**Hand-over after the customer visit: arm for tending two lathes**

The customer runs pairs of lathes that face each other, with one operator loading both. He wants a six-axis robot arm on its own pedestal between them, with a gripper, to load blanks and put finished parts on a rack. Our dealers expect 1,500 a year.

What it must do:
- Carry 8 kg, gripper included, centred up to 100 mm ahead of the tool face and 50 mm off its axis.
- Reach 931 mm from the waist axis to the wrist centre. Chucks are 1,000 mm above the floor and the rack is 600 mm up. At both heights we need 800 mm.
- Swing through 300° in all, and make a half-turn with full load in 1.2 s.
- Repeat within ±0.05 mm.
- Hold round blanks of 18 to 22 mm and up to 0.8 kg, taken end-on. A blank must stay in the hand if air or power fails.

What it must fit:
- The foot stays within a 360 mm circle on a concrete floor.
- Some customers have their own stands, so the arm alone bolts to four M8 on a 160 mm square. Two people lift it: 50 kg at most. The complete machine stays under 70 kg.
- Tool face to ISO 9409-1-31.5-4-M5.
- The control cabinet stands apart and drives 200 V servos. Shop air comes on an 8 mm tube.

Coolant and chips fly about, so IP65. The customer has already lost one robot to a snagged cable.

Works cost should be 8,500 euros at most, without the cabinet.

The maker builds automation machinery. Its edge-finishing drum takes only small pieces, and nobody wants hand deburring. Its fitters can work cleanly at a bench, but not inside a half-built arm.

**Design reasoning**

## What the cell asks of each axis

The worst pose is the arm stretched level. The load then acts 185 mm beyond the wrist centre. I estimate the links beyond the shoulder at 20 kg, centred 0.36 m out.

- Shoulder: 8 × 9.81 × 1.05 + 20 × 9.81 × 0.36 ≈ 153 N m.
- Elbow: 8 × 9.81 × 0.66 + 19 for the links ≈ 71 N m.
- Roll and bend: 8 × 9.81 × 0.1916 + 0.3 ≈ 15.3 N m.
- Flange: 8 × 9.81 × 0.05 = 3.9 N m.

| Axis | Holding need, N m | Motor × ratio, N m | Rated / peak, N m | Speed, °/s | Motor rpm |
|---|---|---|---|---|---|
| J1 waist | 0 | 2.2 × 100 = 220 | 175 / 220 | 288 | 4,800 |
| J2 shoulder | 153 | 220 | 175 / 430 | 321 | 5,350 |
| J3 elbow | 71 | 1.3 × 100 = 130 | 87 / 200 | 360 | 6,000 |
| J4 roll | 15.3 | 0.32 × 80 = 26 | 19 / 44 | 337 | 4,490 |
| J5 bend | 15.3 | 26 | 16.2 / 29 | 450 | 6,000 |
| J6 flange | 3.9 | 0.32 × 50 = 16 | 6.86 / 18 | 720 | 6,000 |

The rated figures allow for gear losses and gear limits. J5 has the least in hand. The shoulder brake holds 3 × 100 = 300 N m, twice the need.

## Dividing up 931 mm

J2 stands 65 mm ahead of J1. The upper arm is 395 mm, and the forearm 470 mm with a 40 mm offset: 65 + √(865² + 40²) = 931 mm. The offset lets the forearm fold back beside the upper arm, to 165°.

Standing on the floor, J2 would be 290 mm up, and the arm would reach only about 560 mm at chuck height. A 470 mm pedestal lifts J2 to 760 mm, between rack and chuck. Reach is then 897 mm at the chucks and 916 mm at the rack.

## Choices that shape the arm

| Question | Chosen | Alternative | Why it loses |
|---|---|---|---|
| Waist and shoulder drive | Frameless motor on the gear's own axis | Boxed 80 mm motor beside the gear, with a belt | The base would reach 71 + 8 + 80 + 8 = 167 mm from J1, against an 84 mm barrel; at the shoulder the motor would lie where the arm swings back |
| Cables | Inside, through hollow joints, except the hand's own | Hose pack outside | A loop for 300° of swing hangs among chips and can snag |
| Links | Cored aluminium castings | Milled from solid | The upper arm alone needs a block of about 532 × 144 × 140 mm, 29 kg, most of it cut away |
| J3 to J6 motors | Standard servos, three of them alike | Frameless throughout | Four more sets of housings, shafts and bearings to make |

Cost decides the last row. It also favours one drive design for J1 and J2, since the housing, shaft and shield are each made 3,000 times a year. The smaller axes use catalogue motors.

## Two closed drives

Each large drive has a 100:1 strain wave gear, a motor, a ring brake and an encoder round a shaft with a 32 mm bore. At up to 5,350 rpm the gears run in oil. A shaft seal keeps the oil from the motor. A guard seal behind it turns any leak out through three weep holes.

The rear bearing holds the shaft both ways, between a shoulder and a snap ring inside and a shield and retainer outside. The front bearing slides under a wave spring that presses with 84 N. Short screws close the oil joints before the unit enters the arm, so fitters can leak-test it on the bench.

## Elbow, forearm and wrist

The J3 motor lies across the upper arm and drives its gear by a 5M belt. The J4 motor sits in the elbow and the J5 motor in the forearm, both on 3M belts. J6 drives directly. Every belt is set by ±1.5 mm of slot. At J3 and J5 the gear's crossed rollers locate the joint, and a ball bearing opposite is free to slide.

The J4 motor is shut up in the elbow, so its bracket is a thick aluminium angle against a milled pad.

The upper arm's fork is the critical section. At 330 N m on J1 I estimate 62 MPa in its 12 mm corners, against a fatigue limit of 67 MPa. For a casting whose break would drop the forearm that is too close. That is why the cabinet limits J1 to 220 N m, where J2 may give 430: 62 × 220 / 330 = 41 MPa.

## A pedestal that does not rock

J2's 430 N m, plus a centrifugal pull of about 440 N acting 0.76 m up, gives about 760 N m. Six anchors on a 188 mm circle then see 4 × 760 / (6 × 0.188) = 2.7 kN at most, against 8 kN. A hexagonal column, 144 mm across flats with a 5 mm wall, is stressed to about 10 MPa. Six gussets tie it to the floor plate between the anchors.

## Materials and processes at 1,500 a year

| Pieces | Material | Process and what it asks |
|---|---|---|
| Base, shoulder, upper arm, elbow, forearm, wrist | Aluminium A356 | Gravity die cast round sand cores; 1.1° draft, 2 mm stock on most machined faces |
| Pedestal plates, column, gussets | Steel S235 | Laser cut, column folded, welded; floor plate and column are too big for the drum, so the laser shop rounds their edges by machine, as flat blanks, to a 0.25 mm break; top plate's seat faced afterwards from 15 to 12 mm |
| Guard, rear panel, bottom plate | Steel DC01 | Laser cut; the guard is folded and too big for the drum, so its flat blank is rounded by machine like the floor plate's |
| Seven covers | PC-ABS | Injection moulded; 2.2 mm wall, 1.5° draft |
| Shafts, housings, end shields, caps, flanges, sleeve, trunnion | Steel C45 | Turned; seal tracks ground |
| J3 and J5 motor plates, cable brackets, retainers, clamp ring, nut strip | Steel S355 | Laser cut; brackets folded |
| J4 bracket, J6 adapter, fingers | Aluminium 6061 | Bracket and fingers sawn and milled; adapter turned |
| Gaskets; stop pads | Foam; nitrile | Die cut |
| Two guide tubes | Acetal | Turned |

Gears, motors, bearings, belts, seals, connectors, valve and gripper are bought.

## Wires and hoses through six joints

One harness leaves an 86-contact connector and rises through J1 in a guide tube that does not spin with the shaft. It coils round J2, passes J3 through a 54 mm sleeve and J4 through an 18 mm tube, and rolls in a loop at J5. Brackets or clips hold it on both sides of these joints, so the twist spreads over a free length. On the arm itself, the hand's tubes and lead alone run outside, from the forearm over the wrist.

Two 6 mm hoses share one 508 mm length over J3 and J4. About 283° of twist from mid-travel gives 3 × 4.93 / 508 = 2.9% shear in the wall. That is high, and stays open until a life test at full twist. If they crack, 4 mm hoses bring it to 1.9%, with less air flow.

## Holding the blank

The fingers have 90° vees. With 3 mm of travel each way they close on 16 mm, and open 1.6 mm per jaw clear of a 22 mm blank. At 340 N and a friction of 0.15, the axial grip is 340 × √2 × 0.15 = 72 N. At full waist speed, 1.15 m out, a 0.8 kg blank asks about 0.8 × (25.3 × 1.15 + 9.81) = 31 N. But J2 and J3 swinging together, nearly stretched, ask 0.8 × (5.6² × 0.395 + 11.9² × 0.69) = 88 N, which the grip can't hold. With a blank in the hand the cabinet must slow them; that limit, which must also allow for J5's swing and the blank's weight, isn't set yet. Without air, a spring keeps 90 N, so 19 N of grip against 8 N of weight. A check valve and a bistable valve hold the last state. But if a hand tube tears at full speed, 19 N can't hold against 31 N, and the blank would fly off. So a pilot-operated check valve on the gripper's closing port traps the air and keeps the full 72 N. Its pressure switch stops the arm before that air leaks away: it trips at two thirds of the pressure, where 90 + 250 × 2/3 = 257 N still gives 54 N of grip, and J1 then stops in about 0.5 s.

## Building and servicing it

1. Build and leak-test both drives.
2. Screw the first under the shoulder, and lower both into the base.
3. Set the upper arm between the cheeks and push the second drive in from the side.
4. Build forearm and wrist on the bench, join them to the elbow, set that in the fork, and add the J3 gear, sleeve and motor.
5. Thread the harness, then fit the covers.
6. Anchor the pedestal, lower the arm onto its dowels, and fit the hand.

The covers open onto cables and belts. J1's oil drains through a pipe in the base's side. Pin or key datums at all six axes restore the encoder zeros.

## Check against the brief

| Target | Verdict |
|---|---|
| 8 kg at the stated centre | Met by holding torque on every axis but J5, whose 15.3 of 16.2 N m leaves 0.9 for the jacket and the tubes' drag: to be worked out with the jacket. Fork fatigue to be tested |
| 931 mm; 800 mm at both heights | Met: 931; 897 and 916 mm |
| 300° swing | Met: 340° |
| Half-turn in 1.2 s | About 1.1 s with J1 limited to 220 N m, taking 21 kg m² with rotor; to be tested |
| ±0.05 mm | To be tested |
| Blanks 18 to 22 mm, 0.8 kg | Met for size; grip missed with J2 and J3 at full speed, 88 N against 72 N, until the cabinet slows them; then to be tested |
| Blank kept without air or power | Met by the sums above at full waist speed, 72 N against 31 N, even if a hand tube tears, and 19 N against 8 N at rest on the spring alone. Missed with J2 and J3 together at full speed, 72 N against 88 N, until the cabinet slows them. To be tested with a tube cut |
| Foot in 360 mm | Met: 318 mm over the guard's lips |
| 50 kg arm, 70 kg complete | Met: 41 and 61 kg, estimated |
| Tool face, 160 mm square, 200 V, 8 mm air | Met: four M5 on 31.5 mm, 40 mm pilot; four M8 holes 160 mm apart; 200 V motors; 8 mm union |
| IP65 | To be tested |
| No cable to snag | Missed at the hand, whose tubes and lead loop outside over the wrist; their jacket still has to be worked out. The air hose hangs free beside the pedestal and needs clips |
| No hand deburring | Met on guard, floor plate and column, which the drum can't take: the laser shop rounds the edges of all three by machine, as flat blanks. Open on the castings and the welded top plate: their milled edges have no break in the model yet, and the mill must chamfer them |
| Clean work at the bench only | Met: both oil drives are closed there, J3's gear comes sealed, and those of J4 to J6 go in there |
| 8,500 euros | Not costed; shared drives, like motors and castings serve it. To be priced before release |

Weak spots, one of which must change:
- The fork corners have little margin above J1's limit, and at a power failure its brake can load them with 300 N m: 62 × 300 / 330 = 56 MPa. J2's load there must still be added; if that is too much, the corners need a larger radius.
- The hoses need a life test.
- The hand's tubes and lead loop outside over the wrist, where they could still snag. A jacket from the forearm to the feed-through's fixed ring must enclose them; it takes room at the chuck, and has to be tried over J5's whole travel, and over J4's with the elbow folded, where the upper arm's hub passes close.
- The folded elbow stops metal on metal, because the motors leave no room for a pad. If a crash damages it, J3's travel must end sooner, on a pad.
- The crash stops are sized by sums only. An arm that breaks through could hit someone, so each stop, the bare elbow one included, must be run into at full load and speed.

The model that follows doesn't have the jacket, the air hose's clips or the chamfers on milled edges yet. The arm can't be released until these are in, it is priced, J2 and J3 have their speed limit, and the fork, grip, stops, hoses, sealing, half-turn and repeatability have passed their tests.

design.py (build123d, millimetres) builds the pieces and their assembly, and ends with product, the parts list, where each made piece names the folder of its shop programs. Its other words: bodies: what moves as one, the first standing still; joins: how the copies of a body hold; joints: a tree, each at 0 in the pose drawn; flexible: thin and springy; stops: copies that meet at the end of a range; couples: gears, screws, belts and cables; order: each copy with the way it comes from, and how far; show: about six seconds of the product at work; stands: false if it is held, hung or bolted down; mounted: what a wall, door or bench holds; hosted: borne by the machine named in part_of; part_of: the larger machine; yearly: how many are made in a year; spec: the ratings, loads, sizes and flows of such a product; drives: what moves each axis; tools: tool points with their payload; unit: two parts of one bought reducer or screw; harnesses: wires and cables with their ends, holds and runs, cut to length; tolerances: datums, sizes and fits that matter, by piece. Part 1 of 5:

FILE: design.py
"""Six-axis machine tending arm, 8 kg at 931 mm reach, on a welded pedestal, with a parallel gripper."""
import math
from dataclasses import dataclass
from functools import cache

from build123d import *


# ---------------------------------------------------------------- skeleton
STAND = 470  # floor to the mounting face
J2_AHEAD, J2_HIGH = 65, 290
UPPER_ARM = 395
ELBOW_OFFSET = 40
FOREARM = 470  # J3 to J5, along J4
FOREARM_ROOT = 184  # J3 to the forearm's root face
FLANGE_FACE = 85  # from J5
J5_X = FOREARM - FOREARM_ROOT
POSE = {"J1": -90, "J2": 45, "J3": 101, "J4": 0, "J5": -56, "J6": 0}
TRAVEL = {"J1": (-170, 170), "J2": (-110, 110), "J3": (0, 165), "J4": (-200, 200), "J5": (-120, 120), "J6": (-360, 360)}
DATUM = {"J1": -70, "J2": 0, "J3": 90, "J4": 0, "J5": 0, "J6": 0}  # at these angles a setting pin or key goes into both links

AT_FLOOR = Location()
AT_BASE = Pos(0, 0, STAND)  # the shoulder's frame too
AT_ARM = AT_BASE * Pos(J2_AHEAD, 0, J2_HIGH) * Rot(0, POSE["J2"] - 90, 0)
AT_ELBOW = AT_ARM * Pos(UPPER_ARM, 0, 0) * Rot(0, POSE["J3"], 0)
AT_FOREARM = AT_ELBOW * Pos(FOREARM_ROOT, 0, ELBOW_OFFSET)
AT_WRIST = AT_FOREARM * Pos(J5_X, 0, 0) * Rot(0, POSE["J5"], 0)

UP, DOWN, FAR, NEAR, AHEAD, BACK = (0, 0, 1), (0, 0, -1), (0, 1, 0), (0, -1, 0), (1, 0, 0), (-1, 0, 0)
ON_Z = (Align.CENTER, Align.CENTER, Align.MIN)

# ---------------------------------------------------------------- shop sizes
PITCH = {3: 0.5, 4: 0.7, 5: 0.8, 6: 1, 8: 1.25, 12: 1}
CLEAR = {3: 3.4, 4: 4.5, 5: 5.5, 6: 6.6, 8: 9, 10: 11}
SINK = {3: 6.8, 4: 9, 5: 11.2}  # countersinks for ISO 10642
STOCK = 2  # on cast faces that are machined
DRAFT = math.tan(math.radians(1.1))
MOULD_DRAFT = math.tan(math.radians(1.5))
LEAD = 0.5  # lead-in chamfer on bores, spigots and shaft ends
EDGE_BREAK = 0.25  # on pieces too big for the tumbler; the laser shop rounds their flat blanks by machine
SLIP = 0.04  # comes off a spigot that is pushed in by hand
PRESS = 0.06  # goes on a ground shaft under a hub that carries torque
SNUG = 0.02  # comes off the bore that grips a bearing; the ring that slides has as much play
FLOAT = 0.3  # end play of the sliding inner ring at J3
GASKET, GASKET_FREE = 1.4, 2  # closed-cell foam, squeezed 30% between stand-offs; self-adhesive on the covers
STAND_OFF = {3: 5.6, 4: 7}
RECESS, RECESS_FREE = 1, 1.5  # closed-cell foam, squeezed 33% in a milled recess
SEAL_GRIP = 0.4  # on the diameter, at the seat and at the lip of a rubber seal
DATUM_PIN, DATUM_DEEP, DATUM_KEY = 4, 6, 8  # the setting pin, how far it enters the second link, and the width of J4's setting key
BUSH_D, BUSH_LONG = 8, 7
BREATHER = (9, 2.5)  # the head of an M6 breather and drain plug


# ---------------------------------------------------------------- outlines and features
def polar(radius, angle, centre=(0, 0)):
    return centre[0] + radius * math.cos(math.radians(angle)), centre[1] + radius * math.sin(math.radians(angle))


def bolt_circle(d, count, start=0, centre=(0, 0)):
    return [polar(d / 2, start + 360 * k / count, centre) for k in range(count)]


def grid(us, vs):
    return [(u, v) for u in us for v in vs]


def on_x(x, spots):
    return [(x, y, z) for y, z in spots]


def on_y(y, spots):
    return [(x, y, z) for x, z in spots]


def on_z(z, spots):
    return [(x, y, z) for x, y in spots]


def frame(origin, z_dir, x_dir=None):
    return Plane(origin, x_dir or (FAR if z_dir in (AHEAD, BACK) else UP if z_dir[0] and not z_dir[2] else AHEAD), z_dir).location


def side(y):
    return Plane.XZ.offset(-y)


def level(z):
    return Plane.XY.offset(z)


def across(x):
    return Plane.YZ.offset(x)


def oblong(u0, u1, v0, v1, r):
    """The corner circles of a rounded rectangle."""
    return [(u0 + r, v0 + r, r), (u1 - r, v0 + r, r), (u1 - r, v1 - r, r), (u0 + r, v1 - r, r)]


def slanted(circles, angle, origin):
    """Circles that are given along and across a line through origin."""
    return [(*polar(v, angle + 90, polar(u, angle, origin)), r) for u, v, r in circles]


def outline(circles, grow=0.0):
    """The face that a taut band takes round circles (u, v, r), anticlockwise. A negative r is a hollow."""
    if len(circles) == 1:
        u, v, r = circles[0]
        return Face(Wire.make_circle(r + grow, Plane((u, v, 0))))
    rings = [(u, v, r + grow) for u, v, r in circles]
    normals = [math.degrees(math.atan2(b[1] - a[1], b[0] - a[0]) - math.acos((a[2] - b[2]) / math.dist(a[:2], b[:2])))
               for a, b in zip(rings, rings[1:] + rings[:1])]
    edges = []
    for k, (ring, then) in enumerate(zip(rings, rings[1:] + rings[:1])):
        turn = (normals[k] - normals[k - 1]) % 360 - (360 if ring[2] < 0 else 0)
        arc = [polar(ring[2], normals[k - 1] + turn * share, ring) for share in (0, 0.5, 1)]
        edges += [Edge.make_three_point_arc(*arc), Edge.make_line(arc[2], polar(then[2], normals[k], then))]
    return Face(Wire(edges))


def prism(plane, circles, start, end, grow=0.0, mode=Mode.ADD):
    """Extrudes an outline from plane(start) to plane(end)."""
    return extrude(plane(start) * outline(circles, grow), abs(end - start), dir=plane(end).origin - plane(start).origin, mode=mode)


def drafted(plane, circles, start, end, grow=0.0, draft=DRAFT, mode=Mode.ADD):
    """The same, narrowing toward the end."""
    return loft([plane(start) * outline(circles, grow), plane(end) * outline(circles, grow - abs(end - start) * draft)], ruled=True, mode=mode)


def crowned(circles, half, grow=0.0, draft=DRAFT, mode=Mode.ADD):
    """A side outline, half wide to each side, that swells toward the parting at y = 0."""
    return loft([side(y) * outline(circles, grow + (half - abs(y)) * draft) for y in (-half, 0, half)], ruled=True, mode=mode)


def ring(outer, inner, z0, z1, mode=Mode.ADD):
    """Revolves a ring, or a disc, about z."""
    corners = [(inner / 2, 0, z0), (outer / 2, 0, z0), (outer / 2, 0, z1), (inner / 2, 0, z1)]
    return revolve(Face(Wire.make_polygon(corners)), Axis.Z, mode=mode)


def spun(points):
    """A cutter's solid from (r, z) points."""
    return Solid.revolve(Face(Wire.make_polygon([(r, 0, z) for r, z in points])), 360, Axis.Z)


@dataclass
class Holes:
    """Like holes whose mouths look toward out. depth is that of the thread, or of the finished diameter."""
    points: list
    out: tuple
    d: float
    depth: float
    tapped: bool = False
    blind: bool = False
    reamed: bool = False
    counterbore: tuple = ()
    countersink: float = 0

    @property
    def drill(self):
        return self.d - (PITCH[self.d] if self.tapped else 0.2 * self.reamed)

    @property
    def drilled(self):
        return self.depth + self.blind * (2 * PITCH[self.d] if self.tapped else 0.8 * self.reamed)

    def cutters(self):
        r = self.d / 2
        mouth = [(r, 0.3)]
        if self.counterbore:
            mouth = [(self.counterbore[0] / 2, 2), (self.counterbore[0] / 2, -self.counterbore[1]), (r, -self.counterbore[1])]
        if self.countersink:
            mouth = [(self.countersink / 2 + 0.3, 0.3), (r, r - self.countersink / 2)]
        foot = [(r, -self.depth - 0.3), (0, -self.depth - 0.3)]
        if self.blind:
            core = [(self.drill / 2, -self.depth), (self.drill / 2, -self.drilled)] if self.tapped or self.reamed else []
            foot = [(r, -self.depth), *core, (0, -self.drilled - 0.18 * self.drill)]
        cutter = spun([(0, mouth[0][1]), *mouth, *foot])
        return [frame(point, self.out) * cutter for point in self.points]

    def threads(self):
        return [{"male": False, "d": self.d, "pitch": PITCH[self.d], "from": p, "to": Vector(p) - Vector(self.out) * self.depth}
                for p in self.points if self.tapped]


def tapped(points, out, d, depth, blind=True):
    return Holes(points, out, d, depth, tapped=True, blind=blind)


def datum_hole(point, out, through=0):
    """Takes the setting pin: through the first link, blind in the second."""
    return Holes([point], out, DATUM_PIN, through or DATUM_DEEP, blind=not through, reamed=True)


def radial(d, angle, z):
    """The mouth of a hole in a cylinder about z, and the way that it looks."""
    return on_z(z, [polar(d / 2, angle)]), tuple(round(v, 6) for v in (*polar(1, angle), 0))


@dataclass
class Bore:
    """A round seat, opened out from the diameter that is cored or cut before. A fit has a lead-in."""
    centre: tuple
    out: tuple
    d: float
    depth: float
    cored: float = 0
    fit: bool = False

    def cutters(self):
        r = self.d / 2
        mouth = [(r + LEAD, 0), (r, -LEAD)] if self.fit else [(r, 0)]
        return [frame(self.centre, self.out) * spun([(0, 0), *mouth, (r, -self.depth), (0, -self.depth)])]


@dataclass
class BackBore(Bore):
    """A seat behind a web. A disc cutter of its size goes in through the web's bore, and moves out to it."""
    through: tuple = ()


@dataclass
class Groove:
    """For a snap ring on a shaft along z."""
    d: float
    start: float
    wide: float

    def cutters(self):
        r, end = self.d / 2, self.start + self.wide
        return [spun([(r, self.start), (r + 2, self.start), (r + 2, end), (r, end)])]


@dataclass
class Vee:
    """A straight groove of 90 degrees, given by its root."""
    start: tuple
    end: tuple
    out: tuple
    depth: float

    def cutters(self):
        along = Vector(self.end) - Vector(self.start)
        section = Face(Wire.make_polygon([(0, 0), (self.depth, -self.depth), (self.depth, self.depth)]))
        return [Solid.extrude(Plane(self.start, self.out, along) * section, along)]


@dataclass
class Land:
    """A flat milled down to plane(at), within a rounded rectangle; high is what stood above it."""
    plane: object
    at: float
    out: tuple
    circles: list
    high: float = STOCK

    def cutters(self):
        return [Solid.extrude(self.plane(self.at) * outline(self.circles), Vector(self.out) * (self.high + 1))]


def machine(cuts):
    """Takes lands, bores and holes out of the part being built."""
    for cut in cuts:
        add(cut.cutters(), mode=Mode.SUBTRACT)


def threads_of(cuts):
    return [thread for cut in cuts if isinstance(cut, Holes) for thread in cut.threads()]


@dataclass
class Turned:
    """A round piece from z = start upward: (diameter, up to z) steps, outside and inside."""
    start: float
    outside: list
    inside: list
    chamfer: float = LEAD

    def contour(self, steps, way):
        """(r, z) points with every proud corner chamfered; way is 1 outside and -1 inside."""
        points, z0 = [], self.start
        for k, (d, z1) in enumerate(steps):
            r, cut = d / 2, self.chamfer
            before, after = (way * (r - steps[n][0] / 2) if 0 <= n < len(steps) else 9 for n in (k - 1, k + 1))
            points += [(r - way * cut, z0), (r, z0 + cut)] if before > cut + 0.1 else [(r, z0)]
            points += [(r, z1 - cut), (r - way * cut, z1)] if after > cut + 0.1 else [(r, z1)]
            z0 = z1
        return points

    def section(self):
        points = self.contour(self.outside, 1) + self.contour(self.inside, -1)[::-1]
        return Face(Wire.make_polygon([(r, 0, z) for r, z in points]))


def fold(t, radius, high):
    """The section of a sheet, t thick on v = 0, that bends up at u = 0 and ends at v = high."""
    centre = (0, radius + t)
    outer, inner = ([polar(r, angle, centre) for angle in (-90, -45, 0)] for r in (radius + t, radius))
    corners = [outer[2], (radius + t, high), (radius, high), inner[2]]
    lines = [Edge.make_line(a, b) for a, b in [*zip(corners, corners[1:]), (inner[0], outer[0])]]
    return Face(Wire([Edge.make_three_point_arc(*outer), Edge.make_three_point_arc(*inner), *lines]))


def pair(centre, angle=0):
    """The two screws of a cable bracket."""
    return bolt_circle(12, 2, angle, centre)


# ---------------------------------------------------------------- pedestal
FLOOR_PLATE_R, FLOOR_PLATE_T = 149.5, 12  # hexagon, to its corners
COLUMN_HALF, COLUMN_WALL = 72, 5  # hexagon, to its flats
COLUMN_FLAT = (COLUMN_HALF - 2 * COLUMN_WALL) / math.cos(math.radians(30))  # between two bends
TOP_PLATE, TOP_PLATE_T, TOP_PLATE_RAW, TOP_PLATE_CORNER = 212, 12, 15, 22  # faced after welding
COLUMN_TOP = STAND - TOP_PLATE_T
GUSSET_FOOT, GUSSET_HIGH, GUSSET_T, GUSSET_TIP = 50, 140, 8, 5
GUARD_R, GUARD_HOLE_R, GUARD_TOP, GUARD_T, GUARD_SKIRT, GUARD_LIP = 152, 124, 32, 2, 144, 8
GUARD_FOLD = GUARD_R * math.cos(math.radians(30)) - 2 * GUARD_T
GUARD_NOTCH = oblong(-6, 24, -120, -100, 2)
FOOT_BOLTS = grid((-80, 80), (-80, 80))
FOOT_DOWELS = grid((-82, 82), (60,))
TIE_RODS = grid((-34, 34), (-34, 34))  # hold the pedestal on the mill; the plate's middle, under the base's recess, stays as rolled
ANCHOR_HOLES = Holes(on_z(FLOOR_PLATE_T, bolt_circle(188, 6, 16)), UP, CLEAR[10], FLOOR_PLATE_T)
TOP_PLATE_HOLES = tapped(on_z(TOP_PLATE_T, FOOT_BOLTS), UP, 8, TOP_PLATE_T, blind=False)
TOP_PLATE_DRILLED = [TOP_PLATE_HOLES, Holes(on_z(TOP_PLATE_T, FOOT_DOWELS), UP, 8, TOP_PLATE_T, reamed=True), Holes(on_z(TOP_PLATE_RAW, TIE_RODS), UP, CLEAR[6], TOP_PLATE_RAW)]
TOP_PLATE_LANDS = [Land(level, TOP_PLATE_T, UP, slanted(oblong(45, 118, -118, 62, 11), 90 * k, (0, 0)), TOP_PLATE_RAW - TOP_PLATE_T) for k in range(4)]
VENT_D = 60


def make_floor_plate():
    with BuildPart() as plate:
        with BuildSketch():
            RegularPolygon(FLOOR_PLATE_R, 6)
            fillet(vertices(), 5)
            Circle(VENT_D / 2, mode=Mode.SUBTRACT)
        extrude(amount=FLOOR_PLATE_T)
        machine([ANCHOR_HOLES])
        chamfer(plate.faces().filter_by(Axis.Z).edges(), EDGE_BREAK)
    return plate.part


AT_CLIP = Rot(0, 0, -60) * Pos(COLUMN_HALF, -29, 290)  # the screw of the machine cable's clip
CLIP_HOLE = tapped([tuple(AT_CLIP.position)], tuple(Plane(AT_CLIP).x_dir), 5, COLUMN_WALL, blind=False)


def make_column_half():
    corners = [(*centre, 2 * COLUMN_WALL) for centre in bolt_circle(2 * COLUMN_FLAT, 6, 30)]
    with BuildPart() as half:
        prism(level, corners, FLOOR_PLATE_T, COLUMN_TOP)
        prism(level, corners, FLOOR_PLATE_T, COLUMN_TOP, -COLUMN_WALL, mode=Mode.SUBTRACT)
        split(bisect_by=Plane.XZ)
        chamfer(half.faces().filter_by(Axis.Z).edges() + half.faces().filter_by(Axis.Y).edges(), EDGE_BREAK)
        machine([CLIP_HOLE])
    return half.part


def make_gusset():
    with BuildPart() as gusset:
        with BuildSketch():
            Polygon((8, 0), (GUSSET_FOOT, 0), (GUSSET_FOOT, GUSSET_TIP), (GUSSET_TIP, GUSSET_HIGH), (0, GUSSET_HIGH), (0, 8), align=None)
        extrude(amount=GUSSET_T)
    return gusset.part


def make_top_plate():
    with BuildPart() as plate:
        with BuildSketch():
            Rectangle(TOP_PLATE, TOP_PLATE)
            chamfer(vertices(), TOP_PLATE_CORNER)
            Circle(VENT_D / 2, mode=Mode.SUBTRACT)
        extrude(amount=TOP_PLATE_RAW)
        machine(TOP_PLATE_LANDS + TOP_PLATE_DRILLED)
    return plate.part


def guard_ring():
    with BuildSketch() as band:
        RegularPolygon(GUARD_FOLD, 6, major_radius=False)
        RegularPolygon(GUARD_HOLE_R, 6, mode=Mode.SUBTRACT)
        add(outline(GUARD_NOTCH), mode=Mode.SUBTRACT)
    return band.sketch


def make_guard():
    """A hexagonal ring with six skirts folded down, each with a lip on the floor; z = 0 is the ring's underside."""
    with BuildPart() as skirt:
        leg = Plane((GUARD_FOLD, 0, GUARD_T), AHEAD, FAR) * fold(GUARD_T, GUARD_T, GUARD_TOP - 2 * GUARD_T)
        lip = Plane((GUARD_FOLD + GUARD_T, 0, 3 * GUARD_T - GUARD_TOP), DOWN, NEAR) * fold(GUARD_T, GUARD_T, GUARD_LIP + 2 * GUARD_T)
        for section in (leg, lip):
            extrude(section, GUARD_SKIRT / 2, both=True)
        cut_edges = skirt.faces().filter_by(Axis.Y).edges() + skirt.faces().sort_by(Axis.X)[-1].edges()
        chamfer(cut_edges.filter_by_position(Axis.X, GUARD_FOLD + EDGE_BREAK, 2 * GUARD_R), EDGE_BREAK)
    with BuildPart() as guard:
        extrude(guard_ring(), GUARD_T)
        chamfer([edge for face in guard.faces().filter_by(Axis.Z) for edge in face.inner_wires().edges()], EDGE_BREAK)
        with PolarLocations(0, 6, 30):
            add(skirt.part)
    return guard.part


# ---------------------------------------------------------------- the size 32 drive of J1 and J2: sizes, from its output face
GEAR32_D, GEAR32_RING, GEAR32_LONG, SPLINE32_D = 142, 24, 44, 110
OUTER32, INNER32 = bolt_circle(132, 12, 12), bolt_circle(100, 12, 15)
CAP_T, CAP_COUNTERBORE = 8, 5.2
GEAR_O_RING, O_RING_CORD, O_RING_GROOVE = 120, 1.5, (123.6, 119.4, 1.2)
HOUSING_D, HOUSING_SEAT = 91, GEAR32_LONG + 10
WEEP_Z, DRAIN_Z = -48, -49  # leak-off and oil drain leave through the housing's flange
J1_OUTPUT_Z, J2_OUTPUT_Y = 139, 80

# ---------------------------------------------------------------- base
BASE_R, BASE_HIGH, BASE_WALL = 84, 143, 7.5
FOOT_HALF, FOOT_T = 93, 16
BOX_HALF, BOX_BACK, BOX_HIGH = 66, 110, 138
BASE_WEB_TOP = J1_OUTPUT_Z - HOUSING_SEAT
WEB_T = 6  # under each size 32 drive
BOTTOM_PLATE_D, BOTTOM_RECESS, BOTTOM_SEAL_D, BOTTOM_OPENING = 152, 5.5, 136, 122
J1_SEAL_D, J1_SEAL_T = 160, 8  # flush with the rim, so that no coolant stands on it
J1_STOP, STOP_BOSS_R = (0, 99), 20
STOP_PIN_D, STOP_PIN_LONG, STOP_PIN_OUT = 16, 70, 10  # a soft pin that bends into its bush in a crash
STOP_BUSH = (28, 35)
EYE_LUG = (-84, -46)
J1_DATUM_R, J1_DATUM_ANGLE = 100, 187.5  # on the shoulder
LEAK_OFF_Y, OIL_PAD_X = 12, -83  # J1's drain pipe and leak-off come out side by side
PANEL_SPOTS = grid((-60, 0, 60), (8, 131))
PANEL_SEAL, PANEL_SEAL_WIDE = oblong(-61, 61, 11.5, 127.5, 11), 6
BASE_EARTH = (-47, -100, 104)

PANEL_HOLES = tapped(on_y(-BOX_BACK, PANEL_SPOTS), NEAR, 4, 9)
BOTTOM_SPOTS = bolt_circle(142, 4, 45)
BOTTOM_HOLES = tapped(on_z(BOTTOM_RECESS, BOTTOM_SPOTS), DOWN, 3, 4.5, blind=False)
BASE_EARTH_HOLE = tapped([BASE_EARTH], NEAR, 4, 8)
DRAIN_PIPE_HOLE = Holes([(OIL_PAD_X, 0, J1_OUTPUT_Z + DRAIN_Z)], BACK, BUSH_D, 9)
J1_LEAK_OFF = tapped([(OIL_PAD_X, LEAK_OFF_Y, BASE_WEB_TOP + 3.5)], BACK, 6, 15, blind=False)
BASE_CUTS = [
    Land(level, 0, DOWN, oblong(-110, 110, -130, 130, 11)),
    Bore((0, 0, 0), DOWN, BOTTOM_PLATE_D + 1, BOTTOM_RECESS, cored=118),
    Bore((0, 0, BOTTOM_RECESS), DOWN, BOTTOM_SEAL_D, RECESS, cored=118),
    Bore((0, 0, BASE_WEB_TOP - WEB_T - STOCK), DOWN, 112, STOCK, cored=84),
    BOTTOM_HOLES,
    Holes(on_z(0, FOOT_BOLTS), DOWN, CLEAR[8], FOOT_T + 1),
    Holes(on_z(0, FOOT_DOWELS), DOWN, 8, 10, blind=True, reamed=True),
    Land(level, BASE_HIGH, UP, oblong(-100, 100, -100, 130, 11)),
    Bore((0, 0, BASE_HIGH), UP, J1_SEAL_D, J1_SEAL_T, cored=150, fit=True),
    Bore((0, 0, BASE_WEB_TOP + STOCK), UP, SPLINE32_D + 4, STOCK, cored=84),
    Bore((0, 0, BASE_WEB_TOP), UP, HOUSING_D, WEB_T + 0.5, cored=84, fit=True),
    Holes(on_z(BASE_WEB_TOP, INNER32), UP, CLEAR[5], WEB_T),
    Bore((*J1_STOP, BASE_HIGH), UP, *STOP_BUSH, cored=21, fit=True),
    Holes(on_z(BASE_HIGH, [J1_STOP]), UP, STOP_PIN_D, STOP_PIN_LONG - STOP_PIN_OUT, blind=True, reamed=True),
    Land(level, BASE_WEB_TOP, UP, oblong(-75, -48, -9, LEAK_OFF_Y + 6, 8.2), 6),  # leads leaked oil to the leak-off
    datum_hole((*polar(J1_DATUM_R, J1_DATUM_ANGLE + DATUM["J1"] - POSE["J1"]), BOX_HIGH), UP),
    tapped(on_z(BOX_HIGH, [(-51, -101)]), UP, 4, 8),  # for the cell's earth strap
    Land(side, -BOX_BACK, NEAR, oblong(-85, 85, -15, 155, 11), 5),
    Land(side, RECESS - BOX_BACK, NEAR, PANEL_SEAL, RECESS),
    Bore(Vector(BASE_EARTH) + Vector(NEAR) * STOCK, NEAR, 13, STOCK),
    PANEL_HOLES,
    BASE_EARTH_HOLE,
    Land(across, OIL_PAD_X, BACK, oblong(-8, LEAK_OFF_Y + 7, BASE_WEB_TOP - 3, BASE_WEB_TOP + 13, 5.5), 2.5),
    DRAIN_PIPE_HOLE,
    J1_LEAK_OFF,
]


@cache
def base_outside():
    with BuildPart() as base:
        rise = (BASE_HIGH + STOCK) * DRAFT
        drafted(level, [(0, 0, BASE_R)], -STOCK, BASE_HIGH + STOCK, rise)
        drafted(level, oblong(-BOX_HALF, BOX_HALF, -BOX_BACK - STOCK, 0, 3), -STOCK, BOX_HIGH, rise)
        drafted(level, [(*EYE_LUG, 11), (-62, -50, 19)], -STOCK, BOX_HIGH, rise)
        drafted(level, [(J1_STOP[0], BASE_R - 6, STOP_BOSS_R + 1), (*J1_STOP, STOP_BOSS_R)], -STOCK, BASE_HIGH + STOCK, rise)
        for d, deep in (STOP_BUSH, (STOP_PIN_D, STOP_PIN_LONG - STOP_PIN_OUT)):
            drafted(level, [(*J1_STOP, d / 2 - STOCK)], BASE_HIGH + STOCK, BASE_HIGH - deep + STOCK, mode=Mode.SUBTRACT)
        drafted(level, oblong(-FOOT_HALF, FOOT_HALF, -FOOT_HALF, FOOT_HALF, 13), -STOCK, FOOT_T)
        root = BASE_R + (BASE_HIGH - FOOT_T) * DRAFT
        with BuildSketch(Plane.XZ) as blend:
            Polygon((0, FOOT_T - 1), (root + 4, FOOT_T - 1), (root + 4, FOOT_T), (root, FOOT_T), (root - 0.3, FOOT_T + 5), (0, FOOT_T + 5), align=None)
            fillet(blend.vertices().sort_by_distance((root, FOOT_T))[0], 3)
        revolve(axis=Axis.Z)
    return base.part


@cache
def base_core():
    """The gear room above the web, the motor room under it and the cable room behind, each with its core print."""
    inner, under = 2 * (BASE_R - BASE_WALL), BASE_WEB_TOP - WEB_T - STOCK
    with BuildPart() as motor_room:
        ring(inner + 2, 0, 10, under)
        fillet(motor_room.edges().filter_by(GeomType.CIRCLE), 4)
    with BuildPart() as gear_room:
        ring(inner, 0, BASE_WEB_TOP + STOCK, BASE_HIGH + STOCK)
        fillet(gear_room.edges().sort_by(Axis.Z)[0], 4)
    with BuildPart() as core:
        prism(side, PANEL_SEAL, -BOX_BACK - 20, -40, -PANEL_SEAL_WIDE)
        x, y, z = BASE_EARTH
        prism(side, [(x, z, 5.5), (-BOX_HALF, z, 5.5)], y - STOCK, -40, mode=Mode.SUBTRACT)
        ring(2 * BASE_R, 0, under - 5, BASE_HIGH, mode=Mode.SUBTRACT)
        add([motor_room.part, gear_room.part])
        prism(level, [(0, 0, STOP_BOSS_R - BASE_WALL), (*J1_STOP, STOP_BOSS_R - BASE_WALL)], 11, under - 6)  # hollows the stop pin's boss
        ring(HOUSING_D - 2 * STOCK, 0, under, BASE_HIGH)
        ring(BOTTOM_OPENING, 0, -STOCK, 10)
    return core.part


def make_base():
    with BuildPart() as base:
        add(base_outside())
        add(base_core(), mode=Mode.SUBTRACT)
        machine(BASE_CUTS)
    return base.part


# ---------------------------------------------------------------- shoulder
J2_SPOT = (J2_AHEAD, J2_HIGH)
SHOULDER_FOOT = BASE_HIGH + 1
SHOULDER_WALL, SHOULDER_OPENING = 7, 106
CHEEK_IN, CHEEK_OUT, CHEEK_DRAFT = 47, 88, 0.06
CHEEK_LOBE = (J2_AHEAD - 35, J2_HIGH - 72)
CHEEK = [(*J2_SPOT, 75), (*CHEEK_LOBE, 52)]
HUB_R, HUB_HALF, HUB_MOUTH = 70, 45.5, 112  # the upper arm's hub
DECK_R, DECK_SLOPE = 74, 20  # the deck between the cheeks clears the upper arm at -110 degrees
LIP_BEND, LIP_R, LIP_SLOPE, LIP_HALF = (83, 196.5), 20, 13, 33  # its lip carries the pad that stops J2 at 111 degrees
LIP = slanted([(-12, -22, 3), (35, 12, 3), (35, 24, 3), (-12, 24, 3)], -LIP_SLOPE, LIP_BEND)
LIP_ROOM = [(68, 186, 2), (102, 201.5, 2), (76, 207, 2)]
CHANNEL = [(*polar(220, 180 + DECK_SLOPE, J2_SPOT), DECK_R), *slanted([(0, 0, -LIP_R), (90, LIP_R + DECK_R, DECK_R)], -LIP_SLOPE, LIP_BEND), (0, 400, DECK_R)]
DOME_R, DOME_TOP, DOME_LEAN = 700, 218, 26  # the flanks behind the cheeks
TAIL_TIP, TAIL_SLOPE, TAIL_HALF = (-108, 162), 10, 22  # the tail passes over the J1 stop pin, and stops J2 at -111 degrees
TAIL_FOOT = BASE_HIGH + STOP_PIN_OUT + 1.5
TAIL = [(TAIL_TIP[0] + 2, TAIL_FOOT + 2, 2), (-62, TAIL_FOOT + 2, 2), *slanted([(80, -2, 2), (2, -2, 2)], TAIL_SLOPE, TAIL_TIP)]
DOG, DOG_HALF = oblong(TAIL_TIP[0] + 2, -70, SHOULDER_FOOT - STOCK, TAIL_FOOT + 3, 1), 7  # under the tail; meets the pin at 171 degrees each way
J2_DATUM_R, J2_DATUM_ANGLE = 81, 121  # on the shoulder
CHEEK_LUG, CHEEK_LUG_Y = slanted([(J2_DATUM_R, 0, 5.5), (64, 0, 14)], J2_DATUM_ANGLE, J2_SPOT), 55
J2_RING_Y = J2_OUTPUT_Y - GEAR32_RING
J2_SEAL_D, J2_SEAL_Y, J2_SEAL_T = 122, CHEEK_IN + 1, 6
CAP_COVER_ANGLES, CAP_COVER_R = (0, 62, 124, 186), 67.5
SHOULDER_LOBE_SPOTS = [polar(45, 196, CHEEK_LOBE), polar(45, -75, CHEEK_LOBE), (J2_AHEAD + 29, J2_HIGH - 69)]
SHOULDER_COVER_SPOTS = [polar(CAP_COVER_R, angle, J2_SPOT) for angle in CAP_COVER_ANGLES] + SHOULDER_LOBE_SPOTS
SHOULDER_BRACKET, SHOULDER_EARTH, SHOULDER_BRACKET_Y, SHOULDER_BRACKET_LEAN = (50, 213), (28, 219), -57, 27
SHOULDER_BRACKET_SPOTS = pair(SHOULDER_BRACKET, 90 - SHOULDER_BRACKET_LEAN)

J1_OUTPUT_HOLES = tapped(on_z(J1_OUTPUT_Z + CAP_T, OUTER32), DOWN, 5, 9.5)
J2_OUTPUT_HOLES = tapped(on_y(J2_RING_Y, [(J2_AHEAD + u, J2_HIGH - v) for u, v in OUTER32]), FAR, 5, J2_RING_Y - CHEEK_IN, blind=False)
SHOULDER_NEAR_HOLES = tapped(on_y(-CHEEK_OUT, SHOULDER_COVER_SPOTS), NEAR, 4, 8.5)
SHOULDER_FAR_HOLES = tapped(on_y(CHEEK_OUT, SHOULDER_LOBE_SPOTS), FAR, 4, 8.5)
SHOULDER_BRACKET_HOLES = tapped(on_y(SHOULDER_BRACKET_Y, SHOULDER_BRACKET_SPOTS), NEAR, 3, 5.5)
SHOULDER_EARTH_HOLE = tapped(on_y(SHOULDER_BRACKET_Y, [SHOULDER_EARTH]), NEAR, 4, 5.5)
TAIL_SPOTS = on_z(TAIL_TIP[1] + 2, [polar(J1_DATUM_R, way * J1_DATUM_ANGLE) for way in (1, -1)])
TAIL_HOLES = [datum_hole(TAIL_SPOTS[0], UP, 10), tapped(TAIL_SPOTS[1:], UP, 4, 10, blind=False)]  # the second is for the transport bracket
SHOULDER_CUTS = [
    Land(side, CHEEK_OUT, FAR, oblong(-40, 160, 150, 385, 11)),
    Bore((J2_AHEAD, CHEEK_OUT, J2_HIGH), FAR, GEAR32_D + 0.1, CHEEK_OUT - J2_RING_Y, cored=116, fit=True),
    Bore((J2_AHEAD, J2_RING_Y, J2_HIGH), FAR, J2_SEAL_D, J2_RING_Y - J2_SEAL_Y, cored=116, fit=True),
    Bore((J2_AHEAD, J2_SEAL_Y, J2_HIGH), FAR, J2_SEAL_D - 2, 1.5, cored=116),
    datum_hole(*on_y(CHEEK_LUG_Y, [CHEEK_LUG[0][:2]]), FAR, CHEEK_LUG_Y - CHEEK_IN),
    J2_OUTPUT_HOLES,
    SHOULDER_FAR_HOLES,
    Land(side, -CHEEK_OUT, NEAR, oblong(-40, 160, 150, 385, 11)),
    Bore((J2_AHEAD, -CHEEK_OUT, J2_HIGH), NEAR, J2_SEAL_D + 1.5, CHEEK_OUT - CHEEK_IN - SHOULDER_WALL, cored=116),
    Bore((J2_AHEAD, -J2_SEAL_Y - J2_SEAL_T, J2_HIGH), NEAR, J2_SEAL_D, J2_SEAL_T, cored=116, fit=True),
    Bore((J2_AHEAD, -J2_SEAL_Y, J2_HIGH), NEAR, J2_SEAL_D - 2, 1.5, cored=116),
    SHOULDER_NEAR_HOLES,
    Land(side, SHOULDER_BRACKET_Y, NEAR, oblong(20, 62, 199, 227, 5.5)),
    SHOULDER_BRACKET_HOLES,
    SHOULDER_EARTH_HOLE,
    Holes(on_y(-79, [(-34, 180), (-34, 164)]), NEAR, 6, 9, tapped=True, blind=True, counterbore=(10, 4)),  # for the transport bracket
    Holes(on_y(-81, [(-22, 186)]), NEAR, 4, 7, tapped=True, blind=True, counterbore=(4.5, 1)),
    *TAIL_HOLES,
    Land(level, SHOULDER_FOOT, DOWN, oblong(-125, 100, -100, 100, 11), STOCK + 1),
    Bore((0, 0, SHOULDER_FOOT), DOWN, GEAR32_D + 0.1, J1_OUTPUT_Z + CAP_T - SHOULDER_FOOT, cored=100, fit=True),
    J1_OUTPUT_HOLES,
]


def skirt(inset, foot, edge):
    """The shoulder's round foot under its leaning dome."""
    x, z = polar(DOME_R, DOME_LEAN - 90, (0, DOME_TOP))
    with BuildPart() as barrel:
        ring(2 * (BASE_R - inset), 0, foot, J2_HIGH)
        with Locations((x, 0, z)):
            Sphere(DOME_R - inset, rotation=(90, 0, 0), mode=Mode.INTERSECT)
        fillet(barrel.faces().filter_by(GeomType.SPHERE).edges(), edge)
    return barrel.part


@cache
def shoulder_tail():
    with BuildPart() as tail:
        crowned(TAIL, TAIL_HALF)
        fillet(tail.faces().filter_by(Axis.Y).edges(), 1.5)
        crowned(DOG, DOG_HALF)
    return tail.part


@cache
def shoulder_outside():
    with BuildPart() as shoulder:
        add(skirt(0, SHOULDER_FOOT - STOCK, 9))
        crowned(CHEEK, CHEEK_OUT + STOCK, draft=CHEEK_DRAFT)
        crowned(LIP, LIP_HALF)
        drafted(side, CHEEK_LUG, CHEEK_LUG_Y, 0, draft=-DRAFT)
        add(shoulder_tail())
    return shoulder.part


@cache
def shoulder_channel():
    """The upper arm's way between the cheeks."""
    with BuildPart() as channel:
        prism(side, CHANNEL, -CHEEK_IN, CHEEK_IN)
        add(shoulder_tail(), mode=Mode.SUBTRACT)
    return channel.part


@cache
def shoulder_core():
    """The room under the deck and in both cheeks."""
    with BuildPart() as core:
        add(skirt(SHOULDER_WALL, 164, 3))
        with Locations((-41, -74, 173)):
            Box(50, 26, 36, mode=Mode.SUBTRACT)  # behind the transport holes
        crowned(CHEEK, CHEEK_OUT + STOCK, -0.5 - SHOULDER_WALL, draft=CHEEK_DRAFT)
        ring(SHOULDER_OPENING, 0, SHOULDER_FOOT - STOCK, 180)
        prism(side, LIP_ROOM, SHOULDER_WALL - LIP_HALF, LIP_HALF - SHOULDER_WALL)
        prism(side, CHANNEL, -CHEEK_IN - SHOULDER_WALL, J2_RING_Y + STOCK, 5, mode=Mode.SUBTRACT)
        for spot in SHOULDER_COVER_SPOTS:
            prism(side, [(*spot, 6)], 14 - CHEEK_OUT, -CHEEK_OUT - STOCK, mode=Mode.SUBTRACT)
        for spot in SHOULDER_LOBE_SPOTS:
            prism(side, [(*spot, 6)], CHEEK_OUT - 14, CHEEK_OUT + STOCK, mode=Mode.SUBTRACT)
        prism(side, [(*spot, 5) for spot in SHOULDER_BRACKET_SPOTS], -CHEEK_IN, SHOULDER_BRACKET_Y - STOCK, mode=Mode.SUBTRACT)
        prism(side, [(*SHOULDER_EARTH, 5.5)], -CHEEK_IN, SHOULDER_BRACKET_Y - STOCK, mode=Mode.SUBTRACT)
        for way in (-1, 1):
            prism(side, [(*J2_SPOT, 59)], way * (CHEEK_IN - 1), way * 62)
    return core.part


def make_shoulder():
    with BuildPart() as shoulder:
        add(shoulder_outside())
        add(shoulder_channel(), mode=Mode.SUBTRACT)
        add(shoulder_core(), mode=Mode.SUBTRACT)
        machine(SHOULDER_CUTS)
    return shoulder.part


# ---------------------------------------------------------------- upper arm: origin on J2, x toward J3
J3_SPOT = (UPPER_ARM, 0)
ARM_HALF, ARM_EDGE, ARM_WALL = 45, 12, 8
ARM_SIDE = [(0, 0, 67), (68, -88, -40), (262, -6, 14), (262, 53, 14)]
FORK_IN, FORK_OUT, FORK_SEAT, FORK_WALL, FORK_CHEEK = 39.5, 72, 47, 4, 6
FORK_RIM = [(*J3_SPOT, 67), (261, 25, 43)]
FORK_ROOT = [(*J3_SPOT, 69), (238, 22, 48)]
J3_BELT_SPAN, J3_BELT_ANGLE, J3_MOTOR_TURN = 135, -12, 15
J3_MOTOR_SPOT, J3_MOTOR_Y = polar(-J3_BELT_SPAN, J3_BELT_ANGLE, J3_SPOT), 61
FORK_GAP = [(238, -36.5, 20), (238, -100, 10), (490, -100, 10), (490, 100, 10), (292, 100, 10), (292, 12, -13)]  # takes the folded elbow
FORK_GAP_PLAN = oblong(230, 520, -FORK_IN, FORK_IN, 12)  # its round corners blend the cheeks into the beam's underside
ARM_PAD_SEAT, ARM_PAD_SLOPE, TAIL_ROOM_HALF = (207, 47), 11, TAIL_HALF + 3  # a recess in the back takes the shoulder's tail
TAIL_ROOM = slanted(oblong(-125, 6, 0, 40, 3), -ARM_PAD_SLOPE, ARM_PAD_SEAT)
BUFFER, BUFFER_R, BUFFER_ANGLE, J3_STOP = (48, 70, 12), 62.5, 150, -2  # in the fork's crotch; the elbow's lug meets it at J3_STOP
LEDGE = slanted([(BUFFER_R + 3.5, 3, 3), (118, 3, 3), (94, 24, 3)], BUFFER_ANGLE, J3_SPOT)  # under the buffer
LEDGE_ROOM = [(288, 30, 3), (322, 33, 2), (288, 51, 3)]
ARM_COVER_SPOTS = [polar(60, angle, J3_SPOT) for angle in (83, -17, -115)] + [(288, -23), (224, 31), (315, 60)]
GEAR25_D, GEAR25_PILOT, GEAR25_BOSS, GEAR25_OUTPUT_Y = 107, 86, 63, 21
OUTER25, INNER25 = bolt_circle(96, 10), bolt_circle(49, 12, 15)
J3_PLATE_SLOTS = grid((44, 60), (-27, 27))
J3_PLATE_SPOTS = [polar(v, J3_BELT_ANGLE + 90, polar(u, J3_BELT_ANGLE, J3_MOTOR_SPOT)) for u, v in J3_PLATE_SLOTS]
SLEEVE_D, SLEEVE_FLANGE, SLEEVE_SPOTS = 64, 82, bolt_circle(74, 4, 45)
ARM_BRACKET, ARM_EARTH, ARM_EARTH_Y = (322, 32), (346, 46), -50
J3_DATUM_R, J3_DATUM_ANGLE, J3_DATUM_Y = 50, -150, -55  # on the upper arm, under the cable cover
J2_DATUM, J3_DATUM = polar(J2_DATUM_R, J2_DATUM_ANGLE + DATUM["J2"] - 90), polar(J3_DATUM_R, J3_DATUM_ANGLE, J3_SPOT)

J3_GEAR_HOLES = tapped(on_y(FORK_SEAT, [(UPPER_ARM + u, v) for u, v in OUTER25]), FAR, 5, FORK_SEAT - FORK_IN, blind=False)
J3_PLATE_HOLES = tapped(on_y(J3_MOTOR_Y, J3_PLATE_SPOTS), FAR, 4, 9)
SLEEVE_HOLES = tapped(on_y(-FORK_SEAT, [(UPPER_ARM + u, v) for u, v in SLEEVE_SPOTS]), NEAR, 3, FORK_SEAT - FORK_IN, blind=False)
ARM_NEAR_HOLES = tapped(on_y(-FORK_OUT, ARM_COVER_SPOTS), NEAR, 4, 8.5)
ARM_FAR_HOLES = tapped(on_y(FORK_OUT, ARM_COVER_SPOTS), FAR, 4, 8.5)
ARM_BRACKET_HOLES = tapped(on_y(-FORK_SEAT, pair(ARM_BRACKET)), NEAR, 3, 5.5)
ARM_EARTH_HOLE = tapped(on_y(ARM_EARTH_Y, [ARM_EARTH]), NEAR, 4, 6)
FORK_PLUG_HOLE = tapped([(334, FORK_IN + FORK_CHEEK, 57)], FAR, 6, FORK_CHEEK, blind=False)  # the closed arm is leak-tested through it; plugged in use
J3_DATUM_PLUG_HOLE = tapped(on_y(J3_DATUM_Y, [J3_DATUM]), NEAR, 5, 6.5)
HUB_WEB_Y, HUB_FLAT = J2_OUTPUT_Y - HOUSING_SEAT, -HUB_R - 0.2
J2_LEAK_OFF = tapped([(HUB_FLAT + BREATHER[1], J2_OUTPUT_Y + WEEP_Z, 0)], BACK, 6, 12.5, blind=False)  # at the hub's low side
UPPER_ARM_CUTS = [
    Land(side, FORK_OUT, FAR, oblong(195, 480, -85, 85, 11)),
    Land(side, -10, FAR, oblong(-HUB_R - 24, HUB_FLAT, -22, 22, 11), 56),  # a small flat where the casting gate comes off
    Land(side, HUB_WEB_Y, FAR, oblong(-HUB_R - 12, HUB_FLAT + BREATHER[1], -10.5, 10.5, 5.5), HUB_HALF + STOCK - HUB_WEB_Y),  # sinks the leak-off's plug
    Bore((0, HUB_HALF + STOCK, 0), FAR, 2 * HUB_R + 4, STOCK, cored=104),
    Bore((0, HUB_HALF, 0), FAR, SPLINE32_D + 1, HUB_HALF - HUB_WEB_Y, cored=84),
    Bore((0, HUB_WEB_Y, 0), FAR, HOUSING_D, WEB_T + STOCK + 0.5, cored=84, fit=True),
    Holes(on_y(HUB_WEB_Y, INNER32), FAR, CLEAR[5], WEB_T + STOCK),
    Bore((UPPER_ARM, FORK_OUT, 0), FAR, GEAR25_D + 2, FORK_OUT - FORK_SEAT, cored=80),
    Bore((UPPER_ARM, FORK_SEAT, 0), FAR, GEAR25_PILOT, FORK_SEAT - FORK_IN + 0.5, cored=80, fit=True),
    J3_GEAR_HOLES,
    *[Bore((x, J3_MOTOR_Y + STOCK, z), FAR, 13, STOCK) for x, z in J3_PLATE_SPOTS],
    J3_PLATE_HOLES,
    ARM_FAR_HOLES,
    FORK_PLUG_HOLE,
    datum_hole(*on_y(ARM_HALF, [J2_DATUM]), FAR),
    Land(side, -FORK_OUT, NEAR, oblong(195, 480, -85, 85, 11)),
    Bore((0, -HUB_HALF - STOCK, 0), NEAR, 2 * HUB_R + 4, STOCK, cored=104),
    Bore((0, -HUB_HALF, 0), NEAR, HUB_MOUTH, 12, cored=104),
    Bore((0, HUB_WEB_Y - WEB_T - STOCK, 0), NEAR, HUB_MOUTH - 2, STOCK, cored=84),
    Bore((UPPER_ARM, -FORK_SEAT - STOCK, 0), NEAR, SLEEVE_FLANGE + 2, STOCK, cored=58),
    Bore((UPPER_ARM, -FORK_SEAT, 0), NEAR, SLEEVE_D, FORK_SEAT - FORK_IN + 0.5, cored=58, fit=True),
    SLEEVE_HOLES,
    Land(side, -FORK_SEAT, NEAR, oblong(307, 337, 20, 41, 5.5)),
    ARM_BRACKET_HOLES,
    Bore(*on_y(ARM_EARTH_Y - STOCK, [ARM_EARTH]), NEAR, 14, STOCK),
    ARM_EARTH_HOLE,
    ARM_NEAR_HOLES,
    J3_DATUM_PLUG_HOLE,
    datum_hole(*J3_DATUM_PLUG_HOLE.points, NEAR, -J3_DATUM_Y - FORK_IN),
    J2_LEAK_OFF,
]


def arm_beam(inset):
    with BuildPart() as beam:
        crowned(ARM_SIDE, ARM_HALF - inset, -inset)
        fillet(beam.faces().filter_by(Axis.Y).edges(), ARM_EDGE - inset)
    return beam.part


def arm_fork(root_inset, rim_inset):
    """The fork flares from the beam's sides out to the covers' rims."""
    rim, root = FORK_OUT + STOCK, ARM_HALF - 5
    rows = [(-rim, FORK_RIM, -rim_inset), (-root, FORK_ROOT, -root_inset), (0, FORK_ROOT, root * DRAFT - root_inset),
            (root, FORK_ROOT, -root_inset), (rim, FORK_RIM, -rim_inset)]
    return loft([side(y) * outline(circles, grow) for y, circles, grow in rows], ruled=True)


@cache
def upper_arm_outside():
    with BuildPart() as arm:
        add(arm_beam(0))
        crowned([(0, 0, HUB_R)], HUB_HALF + STOCK)
        arm_fork(0, 0)
    return arm.part

@cache
def upper_arm_core():
    with BuildPart() as core:
        add(arm_beam(ARM_WALL))
        arm_fork(FORK_WALL + 0.5, FORK_WALL)
        prism(side, FORK_GAP, -FORK_IN - FORK_CHEEK, FORK_IN + FORK_CHEEK, FORK_WALL, mode=Mode.SUBTRACT)
        prism(side, TAIL_ROOM, -TAIL_ROOM_HALF - 6, TAIL_ROOM_HALF + 6, 7, mode=Mode.SUBTRACT)
        prism(side, [(0, 0, 64)], HUB_WEB_Y - WEB_T - STOCK, ARM_HALF, mode=Mode.SUBTRACT)  # the J2 drive's seat
        for way, seat in ((1, 56), (-1, 44)):
            prism(side, [(*J3_SPOT, seat)], 0, way * (FORK_SEAT + STOCK), mode=Mode.SUBTRACT)
            for spot in ARM_COVER_SPOTS:
                prism(side, [(*spot, 5)], way * (FORK_OUT - 12), way * (FORK_OUT + STOCK), mode=Mode.SUBTRACT)
        for spot in J3_PLATE_SPOTS:
            drafted(side, [(*spot, 9)], FORK_IN, J3_MOTOR_Y + STOCK, draft=0.15, mode=Mode.SUBTRACT)
        prism(side, [(*spot, 5) for spot in pair(ARM_BRACKET)], -FORK_IN, -FORK_SEAT - STOCK, mode=Mode.SUBTRACT)
        prism(side, [(*ARM_EARTH, 5.5)], -FORK_IN, ARM_EARTH_Y - STOCK, mode=Mode.SUBTRACT)
        prism(side, [(*J2_DATUM, 6)], ARM_HALF, ARM_HALF - DATUM_DEEP - 5, mode=Mode.SUBTRACT)
        prism(side, [(*J3_DATUM, 6.5)], -FORK_IN, J3_DATUM_Y, mode=Mode.SUBTRACT)
        prism(side, LEDGE_ROOM, 3 - FORK_IN, FORK_IN - 3)
        prism(side, [(0, 0, HUB_MOUTH / 2 - STOCK)], 0, -HUB_HALF - STOCK)
        prism(side, [(0, 0, HOUSING_D / 2 - STOCK)], 0, HUB_HALF)
        prism(side, [(0, 0, SPLINE32_D / 2 - STOCK)], HUB_WEB_Y + STOCK, HUB_HALF + STOCK)
        prism(side, [(*J3_SPOT, GEAR25_PILOT / 2 - STOCK)], FORK_IN - 1, FORK_OUT)
        prism(side, [(*J3_SPOT, SLEEVE_D / 2 - STOCK)], 1 - FORK_IN, -FORK_OUT)
    return core.part


@cache
def upper_arm_gaps():
    """The fork's gap and the recess in the back."""
    with BuildPart() as gaps:
        prism(side, FORK_GAP, -FORK_OUT, FORK_OUT)
        prism(level, FORK_GAP_PLAN, -120, 120, mode=Mode.INTERSECT)
        prism(side, LEDGE, -FORK_IN, FORK_IN, mode=Mode.SUBTRACT)
        prism(side, TAIL_ROOM, -TAIL_ROOM_HALF, TAIL_ROOM_HALF)
    return gaps.part


def make_upper_arm():
    with BuildPart() as arm:
        add(upper_arm_outside())
        add(upper_arm_gaps(), mode=Mode.SUBTRACT)
        add(upper_arm_core(), mode=Mode.SUBTRACT)
        machine(UPPER_ARM_CUTS)
    return arm.part


# ---------------------------------------------------------------- elbow: origin on J3, x along J4
ELBOW_HALF, ELBOW_HUB_HALF, ELBOW_EDGE, ELBOW_WALL = 46, 38, 12, 4.5
ELBOW_NOSE, ELBOW_TOP, ELBOW_LID = FOREARM_ROOT - 1, 84, 78
ELBOW_SIDE = [(0, 0, 60), (74, -43.5, -20), (140, -7.5, 16), (174, -18, -14), (202, 10, 14), (202, ELBOW_TOP - 14, 14), (14, ELBOW_TOP - 45, 45)]
ELBOW_SCOOP = [(0, 0, 72), (-157, 22, 51), (0, -120, 51), (146, -62, 51)]  # where the fork's cheeks pass
J4_SPOT = (0, ELBOW_OFFSET)
STOP_LUG = slanted([(42, -BUFFER[2] - 32, 2), (66.5, -BUFFER[2] - 7, 2), (68, -BUFFER[2] - 1, 1), (50, -BUFFER[2] - 1, 1)], BUFFER_ANGLE + J3_STOP, (0, 0))
GEAR17_D, GEAR17_RING, GEAR17_LONG, SPLINE17_D, INNER17 = 80, 13, 32, 60, bolt_circle(54, 12, 15)
J4_FLANGE_D, J4_FLANGE_LONG, J4_FLANGE_FLOOR = 79, 12, 4  # the J4 gear gets a flange on the bench, which is screwed to a web in the nose
J4_FLANGE_R, J4_FLANGE_ANGLES, J4_WEB_BORE, BACK_FACE_D = 34.5, (50, 130, 257, 283), 60.5, 30
J4_FLANGE_SPOTS = [polar(J4_FLANGE_R, angle, J4_SPOT) for angle in J4_FLANGE_ANGLES]
J4_SEAT_X = FOREARM_ROOT - GEAR17_LONG - J4_FLANGE_FLOOR
J4_WEB_X = J4_SEAT_X - WEB_T
# Those four screws and their driver go in straight through capped holes in the elbow's back: (spots, mouth, cap's seat)
ACCESS = [(J4_FLANGE_SPOTS[:2], -26, -14.5), (J4_FLANGE_SPOTS[2:], -61, -58)]
ACCESS_D, ACCESS_LONG, ACCESS_HEAD = 10, 5, (12, 1.5)
J3_BEARING, J3_SEAL = (60, 75, 7), (SLEEVE_D, 78, 4)  # a 6712 behind a lip seal
J3_BEARING_Y = J3_SEAL[2] - ELBOW_HUB_HALF
J4_SEAL = (80, 85, 4)
J4_MOTOR_X, J4_MOTOR_SPOT, J4_TAKE_UP = 122, (-6, 2.9), 1.5  # the motor slides up and down by so much to set the belt
J4_PAD_X, J4_PAD_Y, J4_PAD_SEAT, J4_PLATE_HOLE = (99, 125), 27, 33, 4.1  # its bracket lies on this pad, which takes its heat; close holes keep it square
J4_NUT_X, J4_NUT_PITCH = 111, 24
J4_PLATE_SPOTS = bolt_circle(J4_NUT_PITCH, 2, 90, (J4_NUT_X, J4_MOTOR_SPOT[1]))
SHELF_Z, SHELF_Y = 17, 21
ELBOW_BRACKET, ELBOW_EARTH = (60, SHELF_Y), (76, SHELF_Y)
ELBOW_DATUM_ANGLE = J3_DATUM_ANGLE + DATUM["J3"]
J4_KEY_Y, J4_KEY_Z = -44.5, -10  # floor and middle of the keyway across J4's seam
ELBOW_COVER = oblong(-3, 143, -38, 38, 8)
ELBOW_COVER_SPOTS = grid((10, 72, 134), (-32, 32))

ELBOW_COVER_HOLES = tapped(on_z(ELBOW_LID, ELBOW_COVER_SPOTS), UP, 3, 7.5)
ELBOW_BRACKET_HOLES = tapped(on_z(SHELF_Z, pair(ELBOW_BRACKET)), UP, 3, 6)
ELBOW_EARTH_HOLE = tapped(on_z(SHELF_Z, [ELBOW_EARTH]), UP, 4, 8.5)
ELBOW_CUTS = [
    Bore((0, ELBOW_HUB_HALF, 0), FAR, GEAR25_PILOT + 2, ELBOW_HUB_HALF - GEAR25_OUTPUT_Y - 2),
    Bore((0, GEAR25_OUTPUT_Y + 2, 0), FAR, GEAR25_BOSS, 2, fit=True),
    Holes(on_y(GEAR25_OUTPUT_Y, INNER25), FAR, CLEAR[6], WEB_T + STOCK),
    Holes(on_y(ELBOW_HUB_HALF, J4_PLATE_SPOTS), FAR, J4_PLATE_HOLE, ELBOW_HUB_HALF - J4_PAD_Y + STOCK, counterbore=(8, ELBOW_HUB_HALF - J4_PAD_SEAT)),
    Bore((0, -ELBOW_HUB_HALF, 0), NEAR, *J3_SEAL[1:], cored=62, fit=True),
    Bore((0, J3_BEARING_Y, 0), NEAR, J3_BEARING[1] - SNUG, J3_BEARING[2], cored=62, fit=True),
    Bore((0, J3_BEARING_Y + J3_BEARING[2], 0), NEAR, J3_BEARING[1] - 3, 3.5, cored=62),
    Bore((0, GEAR25_OUTPUT_Y - WEB_T - STOCK, 0), NEAR, 67, STOCK),
    datum_hole(*on_y(-ELBOW_HUB_HALF, [polar(J3_DATUM_R, ELBOW_DATUM_ANGLE)]), NEAR),
    Land(side, J4_KEY_Y, NEAR, slanted(oblong(-8, 8, -DATUM_KEY / 2, DATUM_KEY / 2, 3.2), 0, (ELBOW_NOSE, ELBOW_OFFSET + J4_KEY_Z))),
    Land(level, ELBOW_LID, UP, oblong(-35, 143.5, -60, 60, 11), 6),
    Land(level, SHELF_Z, UP, oblong(45.5, 88, 9, 26.8, 8.2)),
    Land(level, -19, UP, oblong(J4_PAD_X[0] - 10.5, J4_PAD_X[1] + 10.5, J4_PAD_Y - 21, J4_PAD_Y, 10.2), 44),
    ELBOW_COVER_HOLES,
    ELBOW_BRACKET_HOLES,
    ELBOW_EARTH_HOLE,
    Land(across, ELBOW_NOSE, AHEAD, oblong(-60, 60, -20, 100, 11)),
    Bore((ELBOW_NOSE, *J4_SPOT), AHEAD, J4_SEAL[1], J4_SEAL[2], cored=74, fit=True),
    Bore((ELBOW_NOSE - J4_SEAL[2], *J4_SPOT), AHEAD, GEAR17_D + 2, ELBOW_NOSE - J4_SEAL[2] - J4_SEAT_X - J4_FLANGE_LONG, cored=72),
    Bore((J4_SEAT_X + J4_FLANGE_LONG, *J4_SPOT), AHEAD, J4_FLANGE_D, J4_FLANGE_LONG, cored=52, fit=True),
    Bore((J4_SEAT_X, *J4_SPOT), AHEAD, J4_WEB_BORE, WEB_T + STOCK + 0.5, cored=52),
    *[BackBore((J4_WEB_X, *polar(J4_FLANGE_R + 5 - BACK_FACE_D / 2, angle, J4_SPOT)), AHEAD, BACK_FACE_D, STOCK + 1, through=(J4_WEB_X, *J4_SPOT)) for angle in J4_FLANGE_ANGLES],
    Holes(on_x(J4_SEAT_X, J4_FLANGE_SPOTS), AHEAD, CLEAR[5], WEB_T),
    *[Holes(on_x(mouth, spots), BACK, ACCESS_D, seat - mouth + ACCESS_LONG, counterbore=(ACCESS_HEAD[0], seat - mouth)) for spots, mouth, seat in ACCESS],
]


@cache
def elbow_outside():
    with BuildPart() as elbow:
        crowned(ELBOW_SIDE, ELBOW_HALF)
        fillet(elbow.faces().filter_by(Axis.Y).edges(), ELBOW_EDGE)
        split(bisect_by=across(ELBOW_NOSE + STOCK), keep=Keep.BOTTOM)
        crowned(STOP_LUG, BUFFER[1] / 2, -BUFFER[1] / 2 * DRAFT)
        for way in (-1, 1):
            drafted(side, ELBOW_SCOOP, way * ELBOW_HUB_HALF, way * (ELBOW_HALF + 1), draft=-3, mode=Mode.SUBTRACT)
        drafted(side, [(0, 0, GEAR25_PILOT / 2 - 1)], ELBOW_HUB_HALF, GEAR25_OUTPUT_Y + 2 + STOCK, draft=0.1, mode=Mode.SUBTRACT)
    return elbow.part
